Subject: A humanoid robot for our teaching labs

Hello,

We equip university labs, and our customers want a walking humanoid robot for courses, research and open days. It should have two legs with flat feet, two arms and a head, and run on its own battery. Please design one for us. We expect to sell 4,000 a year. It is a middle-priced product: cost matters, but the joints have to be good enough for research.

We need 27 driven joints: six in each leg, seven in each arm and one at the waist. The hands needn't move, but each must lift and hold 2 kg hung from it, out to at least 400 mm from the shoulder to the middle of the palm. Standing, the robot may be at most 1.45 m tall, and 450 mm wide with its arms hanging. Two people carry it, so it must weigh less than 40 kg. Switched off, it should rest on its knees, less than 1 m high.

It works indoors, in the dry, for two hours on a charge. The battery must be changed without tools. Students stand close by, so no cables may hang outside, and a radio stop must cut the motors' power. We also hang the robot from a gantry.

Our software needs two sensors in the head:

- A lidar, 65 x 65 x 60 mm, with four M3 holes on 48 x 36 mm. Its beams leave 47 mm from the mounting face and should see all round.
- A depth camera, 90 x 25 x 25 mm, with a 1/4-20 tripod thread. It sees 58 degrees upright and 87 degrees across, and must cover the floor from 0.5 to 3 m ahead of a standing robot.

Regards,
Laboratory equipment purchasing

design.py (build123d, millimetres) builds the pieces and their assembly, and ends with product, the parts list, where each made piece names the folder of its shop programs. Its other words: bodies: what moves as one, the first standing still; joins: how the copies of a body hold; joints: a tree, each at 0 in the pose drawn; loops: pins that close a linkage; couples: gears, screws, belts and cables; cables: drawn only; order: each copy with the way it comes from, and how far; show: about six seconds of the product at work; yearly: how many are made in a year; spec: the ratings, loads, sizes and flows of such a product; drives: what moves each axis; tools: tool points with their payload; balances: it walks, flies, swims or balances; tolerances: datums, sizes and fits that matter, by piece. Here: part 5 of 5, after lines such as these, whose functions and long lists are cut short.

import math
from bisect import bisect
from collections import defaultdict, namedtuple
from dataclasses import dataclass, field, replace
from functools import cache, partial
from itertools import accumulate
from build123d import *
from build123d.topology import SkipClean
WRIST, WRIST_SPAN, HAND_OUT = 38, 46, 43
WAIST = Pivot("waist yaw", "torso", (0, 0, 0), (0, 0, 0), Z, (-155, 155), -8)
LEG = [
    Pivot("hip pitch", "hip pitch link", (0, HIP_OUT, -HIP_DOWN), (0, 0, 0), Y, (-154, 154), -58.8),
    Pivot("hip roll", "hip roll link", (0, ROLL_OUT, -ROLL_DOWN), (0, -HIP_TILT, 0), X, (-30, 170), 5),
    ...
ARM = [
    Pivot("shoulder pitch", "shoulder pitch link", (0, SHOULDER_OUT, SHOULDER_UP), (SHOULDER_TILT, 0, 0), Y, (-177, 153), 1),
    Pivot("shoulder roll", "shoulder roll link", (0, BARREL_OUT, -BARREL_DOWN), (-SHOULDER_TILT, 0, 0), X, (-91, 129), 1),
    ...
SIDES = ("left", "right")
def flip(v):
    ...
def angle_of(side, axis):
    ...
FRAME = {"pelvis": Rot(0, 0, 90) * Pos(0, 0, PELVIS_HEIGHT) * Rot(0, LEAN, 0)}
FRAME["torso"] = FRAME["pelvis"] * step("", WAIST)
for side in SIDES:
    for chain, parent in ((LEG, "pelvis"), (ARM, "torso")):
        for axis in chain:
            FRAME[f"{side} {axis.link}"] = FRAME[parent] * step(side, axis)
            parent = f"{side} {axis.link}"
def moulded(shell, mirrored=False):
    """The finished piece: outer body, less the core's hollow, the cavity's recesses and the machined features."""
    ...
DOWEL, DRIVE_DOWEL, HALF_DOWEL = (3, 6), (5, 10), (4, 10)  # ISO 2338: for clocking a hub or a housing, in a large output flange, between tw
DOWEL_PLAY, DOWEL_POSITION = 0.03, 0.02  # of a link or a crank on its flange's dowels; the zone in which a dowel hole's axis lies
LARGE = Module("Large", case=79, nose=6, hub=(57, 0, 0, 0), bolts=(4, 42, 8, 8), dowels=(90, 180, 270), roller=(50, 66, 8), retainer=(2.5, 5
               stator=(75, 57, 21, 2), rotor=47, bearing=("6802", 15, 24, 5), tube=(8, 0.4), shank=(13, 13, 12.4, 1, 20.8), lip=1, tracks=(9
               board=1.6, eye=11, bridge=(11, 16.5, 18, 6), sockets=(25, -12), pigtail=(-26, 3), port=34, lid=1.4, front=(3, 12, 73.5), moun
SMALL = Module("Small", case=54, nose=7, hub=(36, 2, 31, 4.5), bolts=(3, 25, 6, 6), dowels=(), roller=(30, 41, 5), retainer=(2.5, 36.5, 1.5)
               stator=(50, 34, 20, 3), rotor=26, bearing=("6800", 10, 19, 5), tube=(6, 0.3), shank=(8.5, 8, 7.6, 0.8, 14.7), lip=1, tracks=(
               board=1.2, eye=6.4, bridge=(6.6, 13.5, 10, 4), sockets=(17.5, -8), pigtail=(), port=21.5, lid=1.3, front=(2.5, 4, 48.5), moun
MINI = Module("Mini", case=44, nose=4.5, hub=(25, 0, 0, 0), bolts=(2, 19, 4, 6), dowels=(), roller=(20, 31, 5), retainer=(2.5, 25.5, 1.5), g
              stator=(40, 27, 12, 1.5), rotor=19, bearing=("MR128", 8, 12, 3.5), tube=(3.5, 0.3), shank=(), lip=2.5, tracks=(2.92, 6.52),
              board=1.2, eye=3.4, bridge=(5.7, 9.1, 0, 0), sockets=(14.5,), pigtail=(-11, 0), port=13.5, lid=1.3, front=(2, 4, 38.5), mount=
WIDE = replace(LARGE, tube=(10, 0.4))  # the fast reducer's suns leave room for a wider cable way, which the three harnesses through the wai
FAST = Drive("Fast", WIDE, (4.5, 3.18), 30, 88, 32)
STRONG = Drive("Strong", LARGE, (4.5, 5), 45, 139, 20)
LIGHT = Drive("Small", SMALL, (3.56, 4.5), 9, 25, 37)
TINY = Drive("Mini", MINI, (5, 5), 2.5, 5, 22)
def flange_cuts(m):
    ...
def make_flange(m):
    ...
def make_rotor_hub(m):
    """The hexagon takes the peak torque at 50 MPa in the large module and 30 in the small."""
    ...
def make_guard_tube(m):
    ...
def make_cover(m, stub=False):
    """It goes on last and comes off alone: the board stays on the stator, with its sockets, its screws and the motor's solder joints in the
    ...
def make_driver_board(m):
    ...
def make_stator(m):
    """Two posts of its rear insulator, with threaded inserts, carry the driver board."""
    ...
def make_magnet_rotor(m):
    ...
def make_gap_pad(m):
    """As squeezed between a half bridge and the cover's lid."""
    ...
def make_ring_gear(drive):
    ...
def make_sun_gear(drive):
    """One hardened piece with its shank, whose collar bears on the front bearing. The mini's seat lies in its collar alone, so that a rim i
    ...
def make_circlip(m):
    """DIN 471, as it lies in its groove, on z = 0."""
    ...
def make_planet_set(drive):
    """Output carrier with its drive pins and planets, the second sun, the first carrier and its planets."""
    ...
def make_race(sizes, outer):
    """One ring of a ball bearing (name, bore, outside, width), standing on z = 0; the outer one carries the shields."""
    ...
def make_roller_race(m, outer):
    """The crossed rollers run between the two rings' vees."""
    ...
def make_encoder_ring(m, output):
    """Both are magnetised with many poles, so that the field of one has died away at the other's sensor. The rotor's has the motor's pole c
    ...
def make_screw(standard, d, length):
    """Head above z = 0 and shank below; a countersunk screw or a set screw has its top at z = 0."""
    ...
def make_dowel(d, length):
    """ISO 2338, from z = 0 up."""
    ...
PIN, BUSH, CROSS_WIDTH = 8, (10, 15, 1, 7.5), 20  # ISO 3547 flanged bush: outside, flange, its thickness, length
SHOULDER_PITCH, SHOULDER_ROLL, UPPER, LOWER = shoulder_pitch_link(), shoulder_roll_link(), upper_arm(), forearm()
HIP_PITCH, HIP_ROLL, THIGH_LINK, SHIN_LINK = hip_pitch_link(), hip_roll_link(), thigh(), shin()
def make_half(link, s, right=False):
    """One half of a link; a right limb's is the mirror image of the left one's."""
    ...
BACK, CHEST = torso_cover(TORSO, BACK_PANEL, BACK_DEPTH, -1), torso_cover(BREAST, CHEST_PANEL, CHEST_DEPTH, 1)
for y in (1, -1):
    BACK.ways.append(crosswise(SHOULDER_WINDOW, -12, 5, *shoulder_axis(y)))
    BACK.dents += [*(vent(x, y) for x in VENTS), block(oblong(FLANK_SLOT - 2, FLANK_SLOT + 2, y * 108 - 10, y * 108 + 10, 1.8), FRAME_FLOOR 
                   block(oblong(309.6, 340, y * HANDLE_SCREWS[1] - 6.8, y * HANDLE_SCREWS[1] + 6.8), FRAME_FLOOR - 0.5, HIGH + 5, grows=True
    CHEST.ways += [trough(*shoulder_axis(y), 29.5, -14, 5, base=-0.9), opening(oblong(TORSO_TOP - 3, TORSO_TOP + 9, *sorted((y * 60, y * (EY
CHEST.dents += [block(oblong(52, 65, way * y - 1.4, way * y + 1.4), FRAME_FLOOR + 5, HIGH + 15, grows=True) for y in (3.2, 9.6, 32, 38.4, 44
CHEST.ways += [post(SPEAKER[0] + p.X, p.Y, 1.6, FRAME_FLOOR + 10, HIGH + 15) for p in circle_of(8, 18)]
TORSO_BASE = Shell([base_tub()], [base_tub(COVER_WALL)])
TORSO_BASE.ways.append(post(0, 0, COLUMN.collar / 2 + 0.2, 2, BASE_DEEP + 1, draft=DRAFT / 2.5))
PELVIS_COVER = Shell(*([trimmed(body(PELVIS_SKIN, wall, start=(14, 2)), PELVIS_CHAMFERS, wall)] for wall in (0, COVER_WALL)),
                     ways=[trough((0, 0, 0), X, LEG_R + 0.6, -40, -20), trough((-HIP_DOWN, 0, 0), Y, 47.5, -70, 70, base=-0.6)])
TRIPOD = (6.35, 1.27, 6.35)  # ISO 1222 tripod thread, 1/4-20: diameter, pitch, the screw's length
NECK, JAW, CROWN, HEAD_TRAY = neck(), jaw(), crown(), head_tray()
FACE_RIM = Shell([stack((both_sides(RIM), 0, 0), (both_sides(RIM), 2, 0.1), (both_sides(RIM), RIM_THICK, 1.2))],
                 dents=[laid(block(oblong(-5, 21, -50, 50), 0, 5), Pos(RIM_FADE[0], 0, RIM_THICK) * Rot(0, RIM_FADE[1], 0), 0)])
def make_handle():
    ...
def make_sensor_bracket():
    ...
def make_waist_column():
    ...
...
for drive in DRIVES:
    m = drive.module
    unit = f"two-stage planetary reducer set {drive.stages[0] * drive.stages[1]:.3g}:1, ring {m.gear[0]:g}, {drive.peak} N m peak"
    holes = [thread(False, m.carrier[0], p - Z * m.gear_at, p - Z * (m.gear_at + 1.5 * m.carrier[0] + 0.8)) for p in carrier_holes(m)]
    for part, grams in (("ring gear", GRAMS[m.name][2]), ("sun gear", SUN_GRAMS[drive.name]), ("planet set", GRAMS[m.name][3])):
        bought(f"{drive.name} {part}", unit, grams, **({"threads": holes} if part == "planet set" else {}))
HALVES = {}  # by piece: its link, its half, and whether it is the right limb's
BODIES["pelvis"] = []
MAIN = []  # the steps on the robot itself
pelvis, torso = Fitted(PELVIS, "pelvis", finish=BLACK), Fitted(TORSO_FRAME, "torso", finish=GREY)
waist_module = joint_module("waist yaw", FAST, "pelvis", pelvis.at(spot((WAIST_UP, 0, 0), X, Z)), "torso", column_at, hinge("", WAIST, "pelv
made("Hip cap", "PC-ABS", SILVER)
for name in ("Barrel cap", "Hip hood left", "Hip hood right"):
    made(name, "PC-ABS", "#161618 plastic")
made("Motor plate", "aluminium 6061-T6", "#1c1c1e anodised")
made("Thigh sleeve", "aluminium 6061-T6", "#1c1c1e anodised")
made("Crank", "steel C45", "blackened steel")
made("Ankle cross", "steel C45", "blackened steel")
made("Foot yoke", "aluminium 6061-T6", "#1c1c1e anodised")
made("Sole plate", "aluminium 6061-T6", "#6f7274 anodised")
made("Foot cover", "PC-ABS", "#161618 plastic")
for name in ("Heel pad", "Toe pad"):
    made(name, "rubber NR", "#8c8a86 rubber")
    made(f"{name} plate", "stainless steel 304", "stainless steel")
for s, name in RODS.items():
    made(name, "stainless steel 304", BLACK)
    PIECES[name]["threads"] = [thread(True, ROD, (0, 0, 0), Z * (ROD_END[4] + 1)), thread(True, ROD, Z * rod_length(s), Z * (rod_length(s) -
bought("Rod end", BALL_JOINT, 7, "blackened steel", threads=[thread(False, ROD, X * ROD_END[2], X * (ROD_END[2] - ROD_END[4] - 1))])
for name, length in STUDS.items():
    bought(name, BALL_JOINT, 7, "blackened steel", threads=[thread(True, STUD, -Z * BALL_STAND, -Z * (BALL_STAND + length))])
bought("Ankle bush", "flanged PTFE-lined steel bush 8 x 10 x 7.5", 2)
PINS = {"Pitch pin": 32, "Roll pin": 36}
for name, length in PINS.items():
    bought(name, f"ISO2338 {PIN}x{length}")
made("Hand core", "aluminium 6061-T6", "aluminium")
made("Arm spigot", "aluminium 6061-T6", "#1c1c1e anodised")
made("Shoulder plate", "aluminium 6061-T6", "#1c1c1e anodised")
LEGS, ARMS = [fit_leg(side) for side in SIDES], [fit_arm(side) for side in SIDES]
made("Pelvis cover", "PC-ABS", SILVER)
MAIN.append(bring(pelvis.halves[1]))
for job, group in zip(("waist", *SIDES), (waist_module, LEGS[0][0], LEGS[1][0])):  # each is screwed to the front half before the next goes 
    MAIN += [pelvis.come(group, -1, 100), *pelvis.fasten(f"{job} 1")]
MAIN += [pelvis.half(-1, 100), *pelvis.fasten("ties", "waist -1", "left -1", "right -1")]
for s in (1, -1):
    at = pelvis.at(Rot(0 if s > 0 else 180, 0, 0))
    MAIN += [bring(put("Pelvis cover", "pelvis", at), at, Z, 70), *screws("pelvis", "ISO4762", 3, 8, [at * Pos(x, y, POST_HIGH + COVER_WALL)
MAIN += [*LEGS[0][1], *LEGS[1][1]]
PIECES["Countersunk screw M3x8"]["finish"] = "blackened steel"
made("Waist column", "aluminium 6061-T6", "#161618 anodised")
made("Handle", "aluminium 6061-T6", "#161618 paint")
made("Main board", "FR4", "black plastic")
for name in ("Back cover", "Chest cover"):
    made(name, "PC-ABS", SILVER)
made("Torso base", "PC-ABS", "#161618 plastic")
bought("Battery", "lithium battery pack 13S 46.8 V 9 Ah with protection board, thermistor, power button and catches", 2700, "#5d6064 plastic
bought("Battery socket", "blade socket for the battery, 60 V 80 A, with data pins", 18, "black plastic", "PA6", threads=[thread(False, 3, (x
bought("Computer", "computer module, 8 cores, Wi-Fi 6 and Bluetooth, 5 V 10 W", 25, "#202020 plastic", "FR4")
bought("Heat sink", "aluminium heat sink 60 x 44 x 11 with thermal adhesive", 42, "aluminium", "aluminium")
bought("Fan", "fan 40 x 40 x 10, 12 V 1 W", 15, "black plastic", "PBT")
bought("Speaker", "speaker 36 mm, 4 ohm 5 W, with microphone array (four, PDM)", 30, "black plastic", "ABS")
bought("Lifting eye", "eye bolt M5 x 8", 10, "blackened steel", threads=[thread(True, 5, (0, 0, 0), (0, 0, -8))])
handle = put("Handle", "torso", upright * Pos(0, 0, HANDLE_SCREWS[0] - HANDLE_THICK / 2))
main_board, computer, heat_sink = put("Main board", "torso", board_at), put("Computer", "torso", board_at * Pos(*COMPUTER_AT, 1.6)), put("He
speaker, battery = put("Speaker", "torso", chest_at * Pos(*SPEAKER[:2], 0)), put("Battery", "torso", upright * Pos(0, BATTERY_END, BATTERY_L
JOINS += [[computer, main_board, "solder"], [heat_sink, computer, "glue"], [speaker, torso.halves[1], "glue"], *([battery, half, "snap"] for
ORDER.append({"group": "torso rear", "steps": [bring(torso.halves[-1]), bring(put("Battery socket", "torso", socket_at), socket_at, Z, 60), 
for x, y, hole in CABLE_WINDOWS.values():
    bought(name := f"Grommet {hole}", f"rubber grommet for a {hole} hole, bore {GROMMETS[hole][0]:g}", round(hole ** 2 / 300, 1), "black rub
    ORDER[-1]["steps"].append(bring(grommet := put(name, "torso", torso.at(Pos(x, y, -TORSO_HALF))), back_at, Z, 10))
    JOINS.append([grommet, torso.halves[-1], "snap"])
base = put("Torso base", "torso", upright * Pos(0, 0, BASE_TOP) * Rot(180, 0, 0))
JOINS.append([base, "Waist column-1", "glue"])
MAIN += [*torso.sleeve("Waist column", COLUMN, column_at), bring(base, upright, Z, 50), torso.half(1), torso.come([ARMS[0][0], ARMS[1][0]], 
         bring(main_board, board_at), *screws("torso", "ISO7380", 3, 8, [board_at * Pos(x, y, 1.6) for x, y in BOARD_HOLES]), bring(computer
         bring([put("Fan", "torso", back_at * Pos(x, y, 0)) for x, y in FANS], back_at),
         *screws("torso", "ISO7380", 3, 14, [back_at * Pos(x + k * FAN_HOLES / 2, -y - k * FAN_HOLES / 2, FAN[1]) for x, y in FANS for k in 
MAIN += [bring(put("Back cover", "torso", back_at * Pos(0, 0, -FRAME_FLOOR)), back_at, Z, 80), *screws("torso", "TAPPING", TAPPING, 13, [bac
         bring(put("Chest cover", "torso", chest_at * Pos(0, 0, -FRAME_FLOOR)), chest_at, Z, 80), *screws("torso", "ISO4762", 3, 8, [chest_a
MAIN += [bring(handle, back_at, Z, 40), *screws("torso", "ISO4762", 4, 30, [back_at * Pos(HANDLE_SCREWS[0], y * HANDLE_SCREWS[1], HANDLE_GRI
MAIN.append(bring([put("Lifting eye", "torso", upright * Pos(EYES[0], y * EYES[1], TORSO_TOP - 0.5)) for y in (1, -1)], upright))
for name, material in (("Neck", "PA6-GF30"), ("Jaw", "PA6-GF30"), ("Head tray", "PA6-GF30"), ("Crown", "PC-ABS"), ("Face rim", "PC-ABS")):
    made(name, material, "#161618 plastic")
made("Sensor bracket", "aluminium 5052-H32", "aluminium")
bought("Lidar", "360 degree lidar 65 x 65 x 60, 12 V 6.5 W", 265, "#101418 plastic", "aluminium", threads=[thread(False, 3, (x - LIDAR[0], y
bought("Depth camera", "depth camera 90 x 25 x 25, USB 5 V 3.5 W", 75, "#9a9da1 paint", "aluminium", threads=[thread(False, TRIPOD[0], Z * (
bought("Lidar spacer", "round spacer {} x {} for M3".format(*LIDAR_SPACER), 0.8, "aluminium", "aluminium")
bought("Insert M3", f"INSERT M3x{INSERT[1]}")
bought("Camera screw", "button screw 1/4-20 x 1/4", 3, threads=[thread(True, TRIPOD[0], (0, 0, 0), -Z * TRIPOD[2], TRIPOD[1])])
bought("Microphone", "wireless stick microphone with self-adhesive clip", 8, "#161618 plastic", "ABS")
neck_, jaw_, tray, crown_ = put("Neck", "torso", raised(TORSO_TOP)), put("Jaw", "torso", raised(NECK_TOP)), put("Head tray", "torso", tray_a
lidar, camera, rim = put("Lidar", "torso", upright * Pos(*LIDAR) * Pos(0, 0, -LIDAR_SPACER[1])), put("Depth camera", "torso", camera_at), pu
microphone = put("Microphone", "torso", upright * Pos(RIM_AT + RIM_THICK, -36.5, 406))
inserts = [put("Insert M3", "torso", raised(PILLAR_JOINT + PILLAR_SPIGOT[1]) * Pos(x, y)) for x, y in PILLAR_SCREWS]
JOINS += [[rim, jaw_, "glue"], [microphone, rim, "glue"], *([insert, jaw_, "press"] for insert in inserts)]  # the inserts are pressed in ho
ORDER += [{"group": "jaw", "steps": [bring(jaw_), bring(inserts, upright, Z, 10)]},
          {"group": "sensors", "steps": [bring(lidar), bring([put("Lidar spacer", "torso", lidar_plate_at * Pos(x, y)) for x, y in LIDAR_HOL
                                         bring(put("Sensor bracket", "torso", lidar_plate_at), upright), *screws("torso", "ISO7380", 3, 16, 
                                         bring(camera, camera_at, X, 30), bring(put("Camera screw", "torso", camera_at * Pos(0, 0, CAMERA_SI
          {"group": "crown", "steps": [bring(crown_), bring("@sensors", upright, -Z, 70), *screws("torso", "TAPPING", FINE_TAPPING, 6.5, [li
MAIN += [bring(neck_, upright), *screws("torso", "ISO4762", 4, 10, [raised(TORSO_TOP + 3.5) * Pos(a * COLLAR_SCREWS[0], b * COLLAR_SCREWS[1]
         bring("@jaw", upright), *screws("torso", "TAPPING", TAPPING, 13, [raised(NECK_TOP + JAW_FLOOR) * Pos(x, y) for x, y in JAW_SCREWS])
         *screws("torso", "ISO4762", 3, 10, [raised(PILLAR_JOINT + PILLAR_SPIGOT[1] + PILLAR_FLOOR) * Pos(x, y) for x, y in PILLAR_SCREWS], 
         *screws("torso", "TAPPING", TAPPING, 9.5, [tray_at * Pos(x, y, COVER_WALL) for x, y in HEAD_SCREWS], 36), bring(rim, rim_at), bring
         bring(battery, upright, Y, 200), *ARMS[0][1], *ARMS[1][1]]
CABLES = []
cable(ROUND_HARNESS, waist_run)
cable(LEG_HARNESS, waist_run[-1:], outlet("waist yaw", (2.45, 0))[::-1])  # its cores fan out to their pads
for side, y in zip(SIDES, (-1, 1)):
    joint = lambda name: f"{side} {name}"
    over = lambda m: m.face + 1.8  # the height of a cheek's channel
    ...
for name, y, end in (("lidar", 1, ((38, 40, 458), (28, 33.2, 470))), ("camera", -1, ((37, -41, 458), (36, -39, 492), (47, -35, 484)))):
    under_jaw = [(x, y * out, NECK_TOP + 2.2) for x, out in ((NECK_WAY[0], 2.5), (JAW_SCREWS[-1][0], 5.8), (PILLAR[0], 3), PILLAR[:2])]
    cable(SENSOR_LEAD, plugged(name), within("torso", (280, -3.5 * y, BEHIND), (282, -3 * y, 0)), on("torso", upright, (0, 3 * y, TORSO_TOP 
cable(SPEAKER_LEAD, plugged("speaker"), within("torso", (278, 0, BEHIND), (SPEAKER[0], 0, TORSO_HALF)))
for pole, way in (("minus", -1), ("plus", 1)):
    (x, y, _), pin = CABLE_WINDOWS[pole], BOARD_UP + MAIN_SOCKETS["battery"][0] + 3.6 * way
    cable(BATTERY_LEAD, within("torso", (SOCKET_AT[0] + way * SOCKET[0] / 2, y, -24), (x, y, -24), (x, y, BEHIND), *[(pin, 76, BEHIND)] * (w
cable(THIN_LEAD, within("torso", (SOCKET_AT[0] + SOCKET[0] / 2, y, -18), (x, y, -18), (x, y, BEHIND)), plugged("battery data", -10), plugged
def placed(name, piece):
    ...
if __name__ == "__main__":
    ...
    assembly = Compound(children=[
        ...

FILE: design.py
        *placed("Mini rotor hub", make_rotor_hub(MINI)),  # Mini rotor hub
        *placed("Mini flange", make_flange(MINI)),  # Mini flange
        *placed("Mini guard tube", make_guard_tube(MINI)),  # Mini guard tube
        *placed("Mini idler cover", make_cover(MINI, stub=True)),  # Mini idler cover
        *placed("Mini driver board", make_driver_board(MINI)),  # Mini driver board
        *placed("Hand left", make_hand()),  # Hand left
        *placed("Hand core", make_hand_core()),  # Hand core
        *placed("Shoulder pitch bracket right", make_half(SHOULDER_PITCH, 1, right=True)),  # Shoulder pitch bracket right
        *placed("Shoulder pitch cap right", make_half(SHOULDER_PITCH, -1, right=True)),  # Shoulder pitch cap right
        *placed("Shoulder roll front half right", make_half(SHOULDER_ROLL, 1, right=True)),  # Shoulder roll front half right
        *placed("Shoulder roll rear half right", make_half(SHOULDER_ROLL, -1, right=True)),  # Shoulder roll rear half right
        *placed("Upper arm inner half right", make_half(UPPER, 1, right=True)),  # Upper arm inner half right
        *placed("Upper arm outer half right", make_half(UPPER, -1, right=True)),  # Upper arm outer half right
        *placed("Forearm inner half right", make_half(LOWER, 1, right=True)),  # Forearm inner half right
        *placed("Forearm outer half right", make_half(LOWER, -1, right=True)),  # Forearm outer half right
        *placed("Hand right", make_hand(right=True)),  # Hand right
        *placed("Pelvis cover", moulded(PELVIS_COVER)),  # Pelvis cover
        *placed("Waist column", make_waist_column()),  # Waist column
        *placed("Thigh sleeve", make_thigh_sleeve()),  # Thigh sleeve
        *placed("Arm spigot", make_arm_spigot()),  # Arm spigot
        *placed("Shoulder plate", make_shoulder_plate()),  # Shoulder plate
        *placed("Handle", make_handle()),  # Handle
        *placed("Main board", make_main_board()),  # Main board
        *placed("Back cover", moulded(BACK)),  # Back cover
        *placed("Chest cover", moulded(CHEST)),  # Chest cover
        *placed("Torso base", moulded(TORSO_BASE)),  # Torso base
        *placed("Neck", moulded(NECK)),  # Neck
        *placed("Jaw", moulded(JAW)),  # Jaw
        *placed("Head tray", moulded(HEAD_TRAY)),  # Head tray
        *placed("Crown", moulded(CROWN)),  # Crown
        *placed("Face rim", moulded(FACE_RIM)),  # Face rim
        *placed("Sensor bracket", make_sensor_bracket()),  # Sensor bracket
        *placed("Large stator", make_stator(LARGE)),  # Large stator
        *placed("Large roller outer ring", make_roller_race(LARGE, outer=True)),  # Large roller outer ring
        *placed("Large magnet rotor", make_magnet_rotor(LARGE)),  # Large magnet rotor
        *placed("Large rotor encoder ring", make_encoder_ring(LARGE, output=False)),  # Large rotor encoder ring
        *placed("Large roller inner ring", make_roller_race(LARGE, outer=False)),  # Large roller inner ring
        *placed("Large output encoder ring", make_encoder_ring(LARGE, output=True)),  # Large output encoder ring
        *placed("Fast output encoder ring", make_encoder_ring(WIDE, output=True)),  # Fast output encoder ring
        *placed("Large circlip", make_circlip(LARGE)),  # Large circlip
        *placed("Small circlip", make_circlip(SMALL)),  # Small circlip
        *placed("Fast ring gear", make_ring_gear(FAST)),  # Fast ring gear
        *placed("Fast sun gear", make_sun_gear(FAST)),  # Fast sun gear
        *placed("Fast planet set", make_planet_set(FAST)),  # Fast planet set
        *placed("Large rotor bearing inner", make_race(LARGE.bearing, outer=False)),  # Large rotor bearing inner
        *placed("Large rotor bearing outer", make_race(LARGE.bearing, outer=True)),  # Large rotor bearing outer
        *placed("Strong ring gear", make_ring_gear(STRONG)),  # Strong ring gear
        *placed("Strong sun gear", make_sun_gear(STRONG)),  # Strong sun gear
        *placed("Strong planet set", make_planet_set(STRONG)),  # Strong planet set
        *placed("Small stator", make_stator(SMALL)),  # Small stator
        *placed("Small roller outer ring", make_roller_race(SMALL, outer=True)),  # Small roller outer ring
        *placed("Small magnet rotor", make_magnet_rotor(SMALL)),  # Small magnet rotor
        *placed("Small rotor encoder ring", make_encoder_ring(SMALL, output=False)),  # Small rotor encoder ring
        *placed("Small roller inner ring", make_roller_race(SMALL, outer=False)),  # Small roller inner ring
        *placed("Small output encoder ring", make_encoder_ring(SMALL, output=True)),  # Small output encoder ring
        *placed("Small ring gear", make_ring_gear(LIGHT)),  # Small ring gear
        *placed("Small sun gear", make_sun_gear(LIGHT)),  # Small sun gear
        *placed("Small planet set", make_planet_set(LIGHT)),  # Small planet set
        *placed("Small rotor bearing inner", make_race(SMALL.bearing, outer=False)),  # Small rotor bearing inner
        *placed("Small rotor bearing outer", make_race(SMALL.bearing, outer=True)),  # Small rotor bearing outer
        *placed("Rod end", make_rod_end()),  # Rod end
        *placed("Crank ball stud", make_ball_stud(STUDS["Crank ball stud"])),  # Crank ball stud
        *placed("Heel ball stud", make_ball_stud(STUDS["Heel ball stud"])),  # Heel ball stud
        *placed("Ankle bush", make_bush()),  # Ankle bush
        *placed("Pitch pin", make_dowel(PIN, PINS["Pitch pin"])),  # Pitch pin
        *placed("Roll pin", make_dowel(PIN, PINS["Roll pin"])),  # Roll pin
        *placed("Dowel 3x6", make_dowel(*DOWEL)),  # Dowel 3x6
        *placed("Dowel 4x10", make_dowel(*HALF_DOWEL)),  # Dowel 4x10
        *placed("Dowel 5x10", make_dowel(*DRIVE_DOWEL)),  # Dowel 5x10
        *placed("Large gap pad", make_gap_pad(LARGE)),  # Large gap pad
        *placed("Small gap pad", make_gap_pad(SMALL)),  # Small gap pad
        *placed("Large idler bearing inner", make_race(LARGE.idler, outer=False)),  # Large idler bearing inner
        *placed("Large idler bearing outer", make_race(LARGE.idler, outer=True)),  # Large idler bearing outer
        *placed("Mini stator", make_stator(MINI)),  # Mini stator
        *placed("Mini roller outer ring", make_roller_race(MINI, outer=True)),  # Mini roller outer ring
        *placed("Mini magnet rotor", make_magnet_rotor(MINI)),  # Mini magnet rotor
        *placed("Mini rotor encoder ring", make_encoder_ring(MINI, output=False)),  # Mini rotor encoder ring
        *placed("Mini roller inner ring", make_roller_race(MINI, outer=False)),  # Mini roller inner ring
        *placed("Mini output encoder ring", make_encoder_ring(MINI, output=True)),  # Mini output encoder ring
        *placed("Mini ring gear", make_ring_gear(TINY)),  # Mini ring gear
        *placed("Mini sun gear", make_sun_gear(TINY)),  # Mini sun gear
        *placed("Mini planet set", make_planet_set(TINY)),  # Mini planet set
        *placed("Mini rotor bearing inner", make_race(MINI.bearing, outer=False)),  # Mini rotor bearing inner
        *placed("Mini rotor bearing outer", make_race(MINI.bearing, outer=True)),  # Mini rotor bearing outer
        *placed("Mini idler bearing inner", make_race(MINI.idler, outer=False)),  # Mini idler bearing inner
        *placed("Mini idler bearing outer", make_race(MINI.idler, outer=True)),  # Mini idler bearing outer
        *placed("Small idler bearing inner", make_race(SMALL.idler, outer=False)),  # Small idler bearing inner
        *placed("Small idler bearing outer", make_race(SMALL.idler, outer=True)),  # Small idler bearing outer
        *placed("Computer", make_computer()),  # Computer
        *placed("Heat sink", make_heat_sink()),  # Heat sink
        *placed("Speaker", make_speaker()),  # Speaker
        *placed("Battery", make_battery()),  # Battery
        *placed("Battery socket", make_battery_socket()),  # Battery socket
        *placed("Grommet 16", make_grommet(16)),  # Grommet 16
        *placed("Grommet 7", make_grommet(7)),  # Grommet 7
        *placed("Grommet 9", make_grommet(9)),  # Grommet 9
        *placed("Fan", make_fan()),  # Fan

        *placed("Lifting eye", make_eye_bolt()),  # Lifting eye
        *placed("Lidar", make_lidar()),  # Lidar
        *placed("Lidar spacer", make_lidar_spacer()),  # Lidar spacer
        *placed("Insert M3", make_insert()),  # Insert M3
        *placed("Depth camera", make_camera()),  # Depth camera
        *placed("Microphone", make_microphone()),  # Microphone
        *placed("Camera screw", make_screw("ISO7380", TRIPOD[0], TRIPOD[2])),  # Camera screw
        *placed("Countersunk screw M2x6", make_screw("ISO10642", 2, 6)),  # Countersunk screw M2x6
        *placed("Countersunk screw M2x8", make_screw("ISO10642", 2, 8)),  # Countersunk screw M2x8
        *placed("Countersunk screw M2.5x8", make_screw("ISO10642", 2.5, 8)),  # Countersunk screw M2.5x8
        *placed("Countersunk screw M2.5x10", make_screw("ISO10642", 2.5, 10)),  # Countersunk screw M2.5x10
        *placed("Countersunk screw M3x8", make_screw("ISO10642", 3, 8)),  # Countersunk screw M3x8
        *placed("Countersunk screw M3x10", make_screw("ISO10642", 3, 10)),  # Countersunk screw M3x10
        *placed("Countersunk screw M4x10", make_screw("ISO10642", 4, 10)),  # Countersunk screw M4x10
        *placed("Countersunk screw M4x14", make_screw("ISO10642", 4, 14)),  # Countersunk screw M4x14
        *placed("Countersunk screw M4x16", make_screw("ISO10642", 4, 16)),  # Countersunk screw M4x16
        *placed("Countersunk screw M5x12", make_screw("ISO10642", 5, 12)),  # Countersunk screw M5x12
        *placed("Set screw M2.5x6", make_screw("ISO4026", 2.5, 6)),  # Set screw M2.5x6
        *placed("Set screw M4x4", make_screw("ISO4026", 4, 4)),  # Set screw M4x4
        *placed("Set screw M4x6", make_screw("ISO4026", 4, 6)),  # Set screw M4x6
        *placed("Set screw M4x8", make_screw("ISO4026", 4, 8)),  # Set screw M4x8
        *placed("Set screw M5x8", make_screw("ISO4026", 5, 8)),  # Set screw M5x8
        *placed("Cap screw M2x12", make_screw("ISO4762", 2, 12)),  # Cap screw M2x12
        *placed("Cap screw M2.5x5", make_screw("ISO4762", 2.5, 5)),  # Cap screw M2.5x5
        *placed("Cap screw M2.5x14", make_screw("ISO4762", 2.5, 14)),  # Cap screw M2.5x14
        *placed("Cap screw M3x8", make_screw("ISO4762", 3, 8)),  # Cap screw M3x8
        *placed("Cap screw M3x10", make_screw("ISO4762", 3, 10)),  # Cap screw M3x10
        *placed("Cap screw M3x12", make_screw("ISO4762", 3, 12)),  # Cap screw M3x12
        *placed("Cap screw M3x14", make_screw("ISO4762", 3, 14)),  # Cap screw M3x14
        *placed("Cap screw M3x16", make_screw("ISO4762", 3, 16)),  # Cap screw M3x16
        *placed("Cap screw M4x10", make_screw("ISO4762", 4, 10)),  # Cap screw M4x10
        *placed("Cap screw M4x12", make_screw("ISO4762", 4, 12)),  # Cap screw M4x12
        *placed("Cap screw M4x14", make_screw("ISO4762", 4, 14)),  # Cap screw M4x14
        *placed("Cap screw M4x16", make_screw("ISO4762", 4, 16)),  # Cap screw M4x16
        *placed("Cap screw M4x20", make_screw("ISO4762", 4, 20)),  # Cap screw M4x20
        *placed("Cap screw M4x30", make_screw("ISO4762", 4, 30)),  # Cap screw M4x30
        *placed("Cap screw M5x20", make_screw("ISO4762", 5, 20)),  # Cap screw M5x20
        *placed("Pan screw M2x5", make_screw("ISO7045", 2, 5)),  # Pan screw M2x5
        *placed("Button screw M3x8", make_screw("ISO7380", 3, 8)),  # Button screw M3x8
        *placed("Button screw M3x14", make_screw("ISO7380", 3, 14)),  # Button screw M3x14
        *placed("Button screw M3x16", make_screw("ISO7380", 3, 16)),  # Button screw M3x16
        *placed("Tapping screw 2.2x6.5", make_screw("TAPPING", 2.2, 6.5)),  # Tapping screw 2.2x6.5
        *placed("Tapping screw 2.9x9.5", make_screw("TAPPING", 2.9, 9.5)),  # Tapping screw 2.9x9.5
        *placed("Tapping screw 2.9x13", make_screw("TAPPING", 2.9, 13)),  # Tapping screw 2.9x13
    ])


def pose(sides, **angles):
    axes = {pivot.name.replace(" ", "_"): pivot for pivot in LEG + ARM}
    return {f"{side} {axes[name].name}": angle - angle_of(side, axes[name]) for name, angle in angles.items() for side in sides}


def ankle(side, upper, lower):
    return {f"{side} upper ankle crank": upper, f"{side} lower ankle crank": lower}


LEFT, RIGHT = SIDES[:1], SIDES[1:]
ARMS_OPEN = pose(SIDES, shoulder_pitch=-30, shoulder_roll=45, shoulder_yaw=10, elbow=10, wrist_roll=0, wrist_pitch=0, wrist_yaw=0)
LEGS_ASIDE = {**pose(SIDES, hip_pitch=-62.5, hip_roll=3, hip_yaw=-55, knee=156), **ankle("left", 16, 16), **ankle("right", 16, 16)}
LEG_OUT = pose(RIGHT, hip_pitch=-95, hip_roll=15, hip_yaw=-80, knee=125)
SHOW = [{"move": move, "seconds": seconds} for move, seconds in (
    (ARMS_OPEN, 0.7),
    ({**LEGS_ASIDE, **pose(SIDES, shoulder_roll=70, elbow=-20), WAIST.name: 30}, 0.7),
    ({**LEG_OUT, **pose(RIGHT, shoulder_pitch=-150, shoulder_roll=40, wrist_roll=-70), WAIST.name: 0}, 0.7),
    ({**pose(RIGHT, hip_pitch=-118, hip_yaw=-45, knee=40, shoulder_yaw=50, elbow=25, wrist_roll=60, wrist_pitch=35, wrist_yaw=30), **ankle("right", -12, -22), **pose(LEFT, hip_pitch=-68, hip_roll=12, hip_yaw=-70, knee=145), WAIST.name: -25}, 0.9),
    ({**LEG_OUT, **pose(RIGHT, shoulder_yaw=-10, elbow=-20, wrist_pitch=-35, wrist_yaw=-30), **pose(LEFT, shoulder_pitch=-90, wrist_roll=-70, elbow=45), WAIST.name: 20}, 0.9),
    ({**LEGS_ASIDE, **ARMS_OPEN, WAIST.name: 0}, 0.9),
    ({joint: 0 for joint in LEGS_ASIDE}, 0.6),
    ({joint: 0 for joint in ARMS_OPEN}, 0.8))]


def dowel_positions(cuts, mirrored=False):
    """The drawing's demand on a piece's reamed holes: two or three round dowels have to go in at once."""
    middles = [c.at + c.along * (c.depth / 2) for c in cuts if c.kind == "ream" and HALF_DOWEL[0] <= round(c.d) <= DRIVE_DOWEL[0]]
    return {"features": [{"at": point(Location(), flip(p) if mirrored else p), "position": DOWEL_POSITION} for p in middles]}


TOLERANCES = {name: dowel_positions(link.halves[s].cuts, (s < 0) != right) for name, (link, s, right) in HALVES.items() if link is SHIN_LINK or s > 0 and (link is HIP_ROLL or link is HIP_PITCH)}
TOLERANCES |= {name: dowel_positions(flange_cuts(m)) for name, m in (("Large flange", LARGE), ("Fast flange", WIDE), ("Small flange", SMALL))} | {"Crank": dowel_positions(CRANK_CUTS)}

product = {
    "name": "Humanoid robot with 27 axes",
    "yearly": 4000,
    "pieces": PIECES,
    "bodies": dict(BODIES),
    "joins": JOINS,
    "joints": JOINTS,
    "loops": LOOPS,
    "couples": COUPLES,
    "drives": MOTORS,
    "tools": [{"on": f"Hand {side}-1", "at": point(FRAME[f"{side} hand"], (HAND_OUT + 50, 0, 0)), "payload_kg": 2} for side in SIDES],
    "balances": True,
    # Rails: 46.8 V (54.6 V full) from the battery through a 60 A fuse to the main board. The motor bus is switched there, with precharge, and opens when the
    # radio's stop signal or the battery's button drops; it takes 45 A peak. 12 V 2 A and 5 V 3 A come from step-down converters before that switch, 3.3 V from 5 V.
    # Each driver makes its own 10, 5 and 3.3 V from the bus. Phase currents are 24, 9 and 2 A at rated torque and 75, 25 and 4 A at the peak, in the large, small and mini motors.
    # Motors: each stator and its thermistor are soldered to the driver board behind them, whose two sensors read the rotor's and the output's encoder ring. There are no brakes.
    # Gap pads take the large and small bridges' heat to the cover, and a thermistor beside a bridge derates it.
    # Harnesses carry the motor bus and RS-485 from driver to driver, each chain behind its own fuse on the main board. Left and right leg (hip pitch, roll, yaw, knee) and the waist:
    # 19 A steady and 30 A for two seconds, fuse 25 A, from an XT60 into two XT30 (15 A steady each) with a data plug beside them, and soldered onward.
    # Upper and lower ankle, behind a 15 A fuse on the knee's driver, and left and right arm (shoulder pitch, roll, yaw, elbow, wrist roll), fuse 15 A: 10 A steady and 15 A for two seconds,
    # on 8-way Pico-Lock with three contacts a pole (5 A each at the fuse's rating); each driver has one socket in and one out.
    # Wrist pitch and yaw: 3 A, behind a 4 A wire-ended fuse in that harness's sleeve. A drive gives its peak torque at low speed and its top speed at low torque:
    # the controller keeps each chain within these currents (a knee at 139 N m and 6 rad/s takes 26 A, with its copper loss).
    # The lidar (12 V, Ethernet) and the camera (5 V, USB) have leads through the neck and the two pillars; two fans (12 V) and the speaker have leads of their own.
    # The speaker's lead also takes 3.3 V and the computer's clock to the four microphones, and their two data lines back.
    # The battery's data lead brings its SMBus (charge, cell voltages, temperature) and its button to the main board's controller; their return is the minus lead.
    "cables": CABLES,
    "tolerances": TOLERANCES,
    "order": ORDER + MAIN,
    "show": SHOW,
    "spec": {"grams": 35000, "volts": 46.8, "run_hours": 2},
}
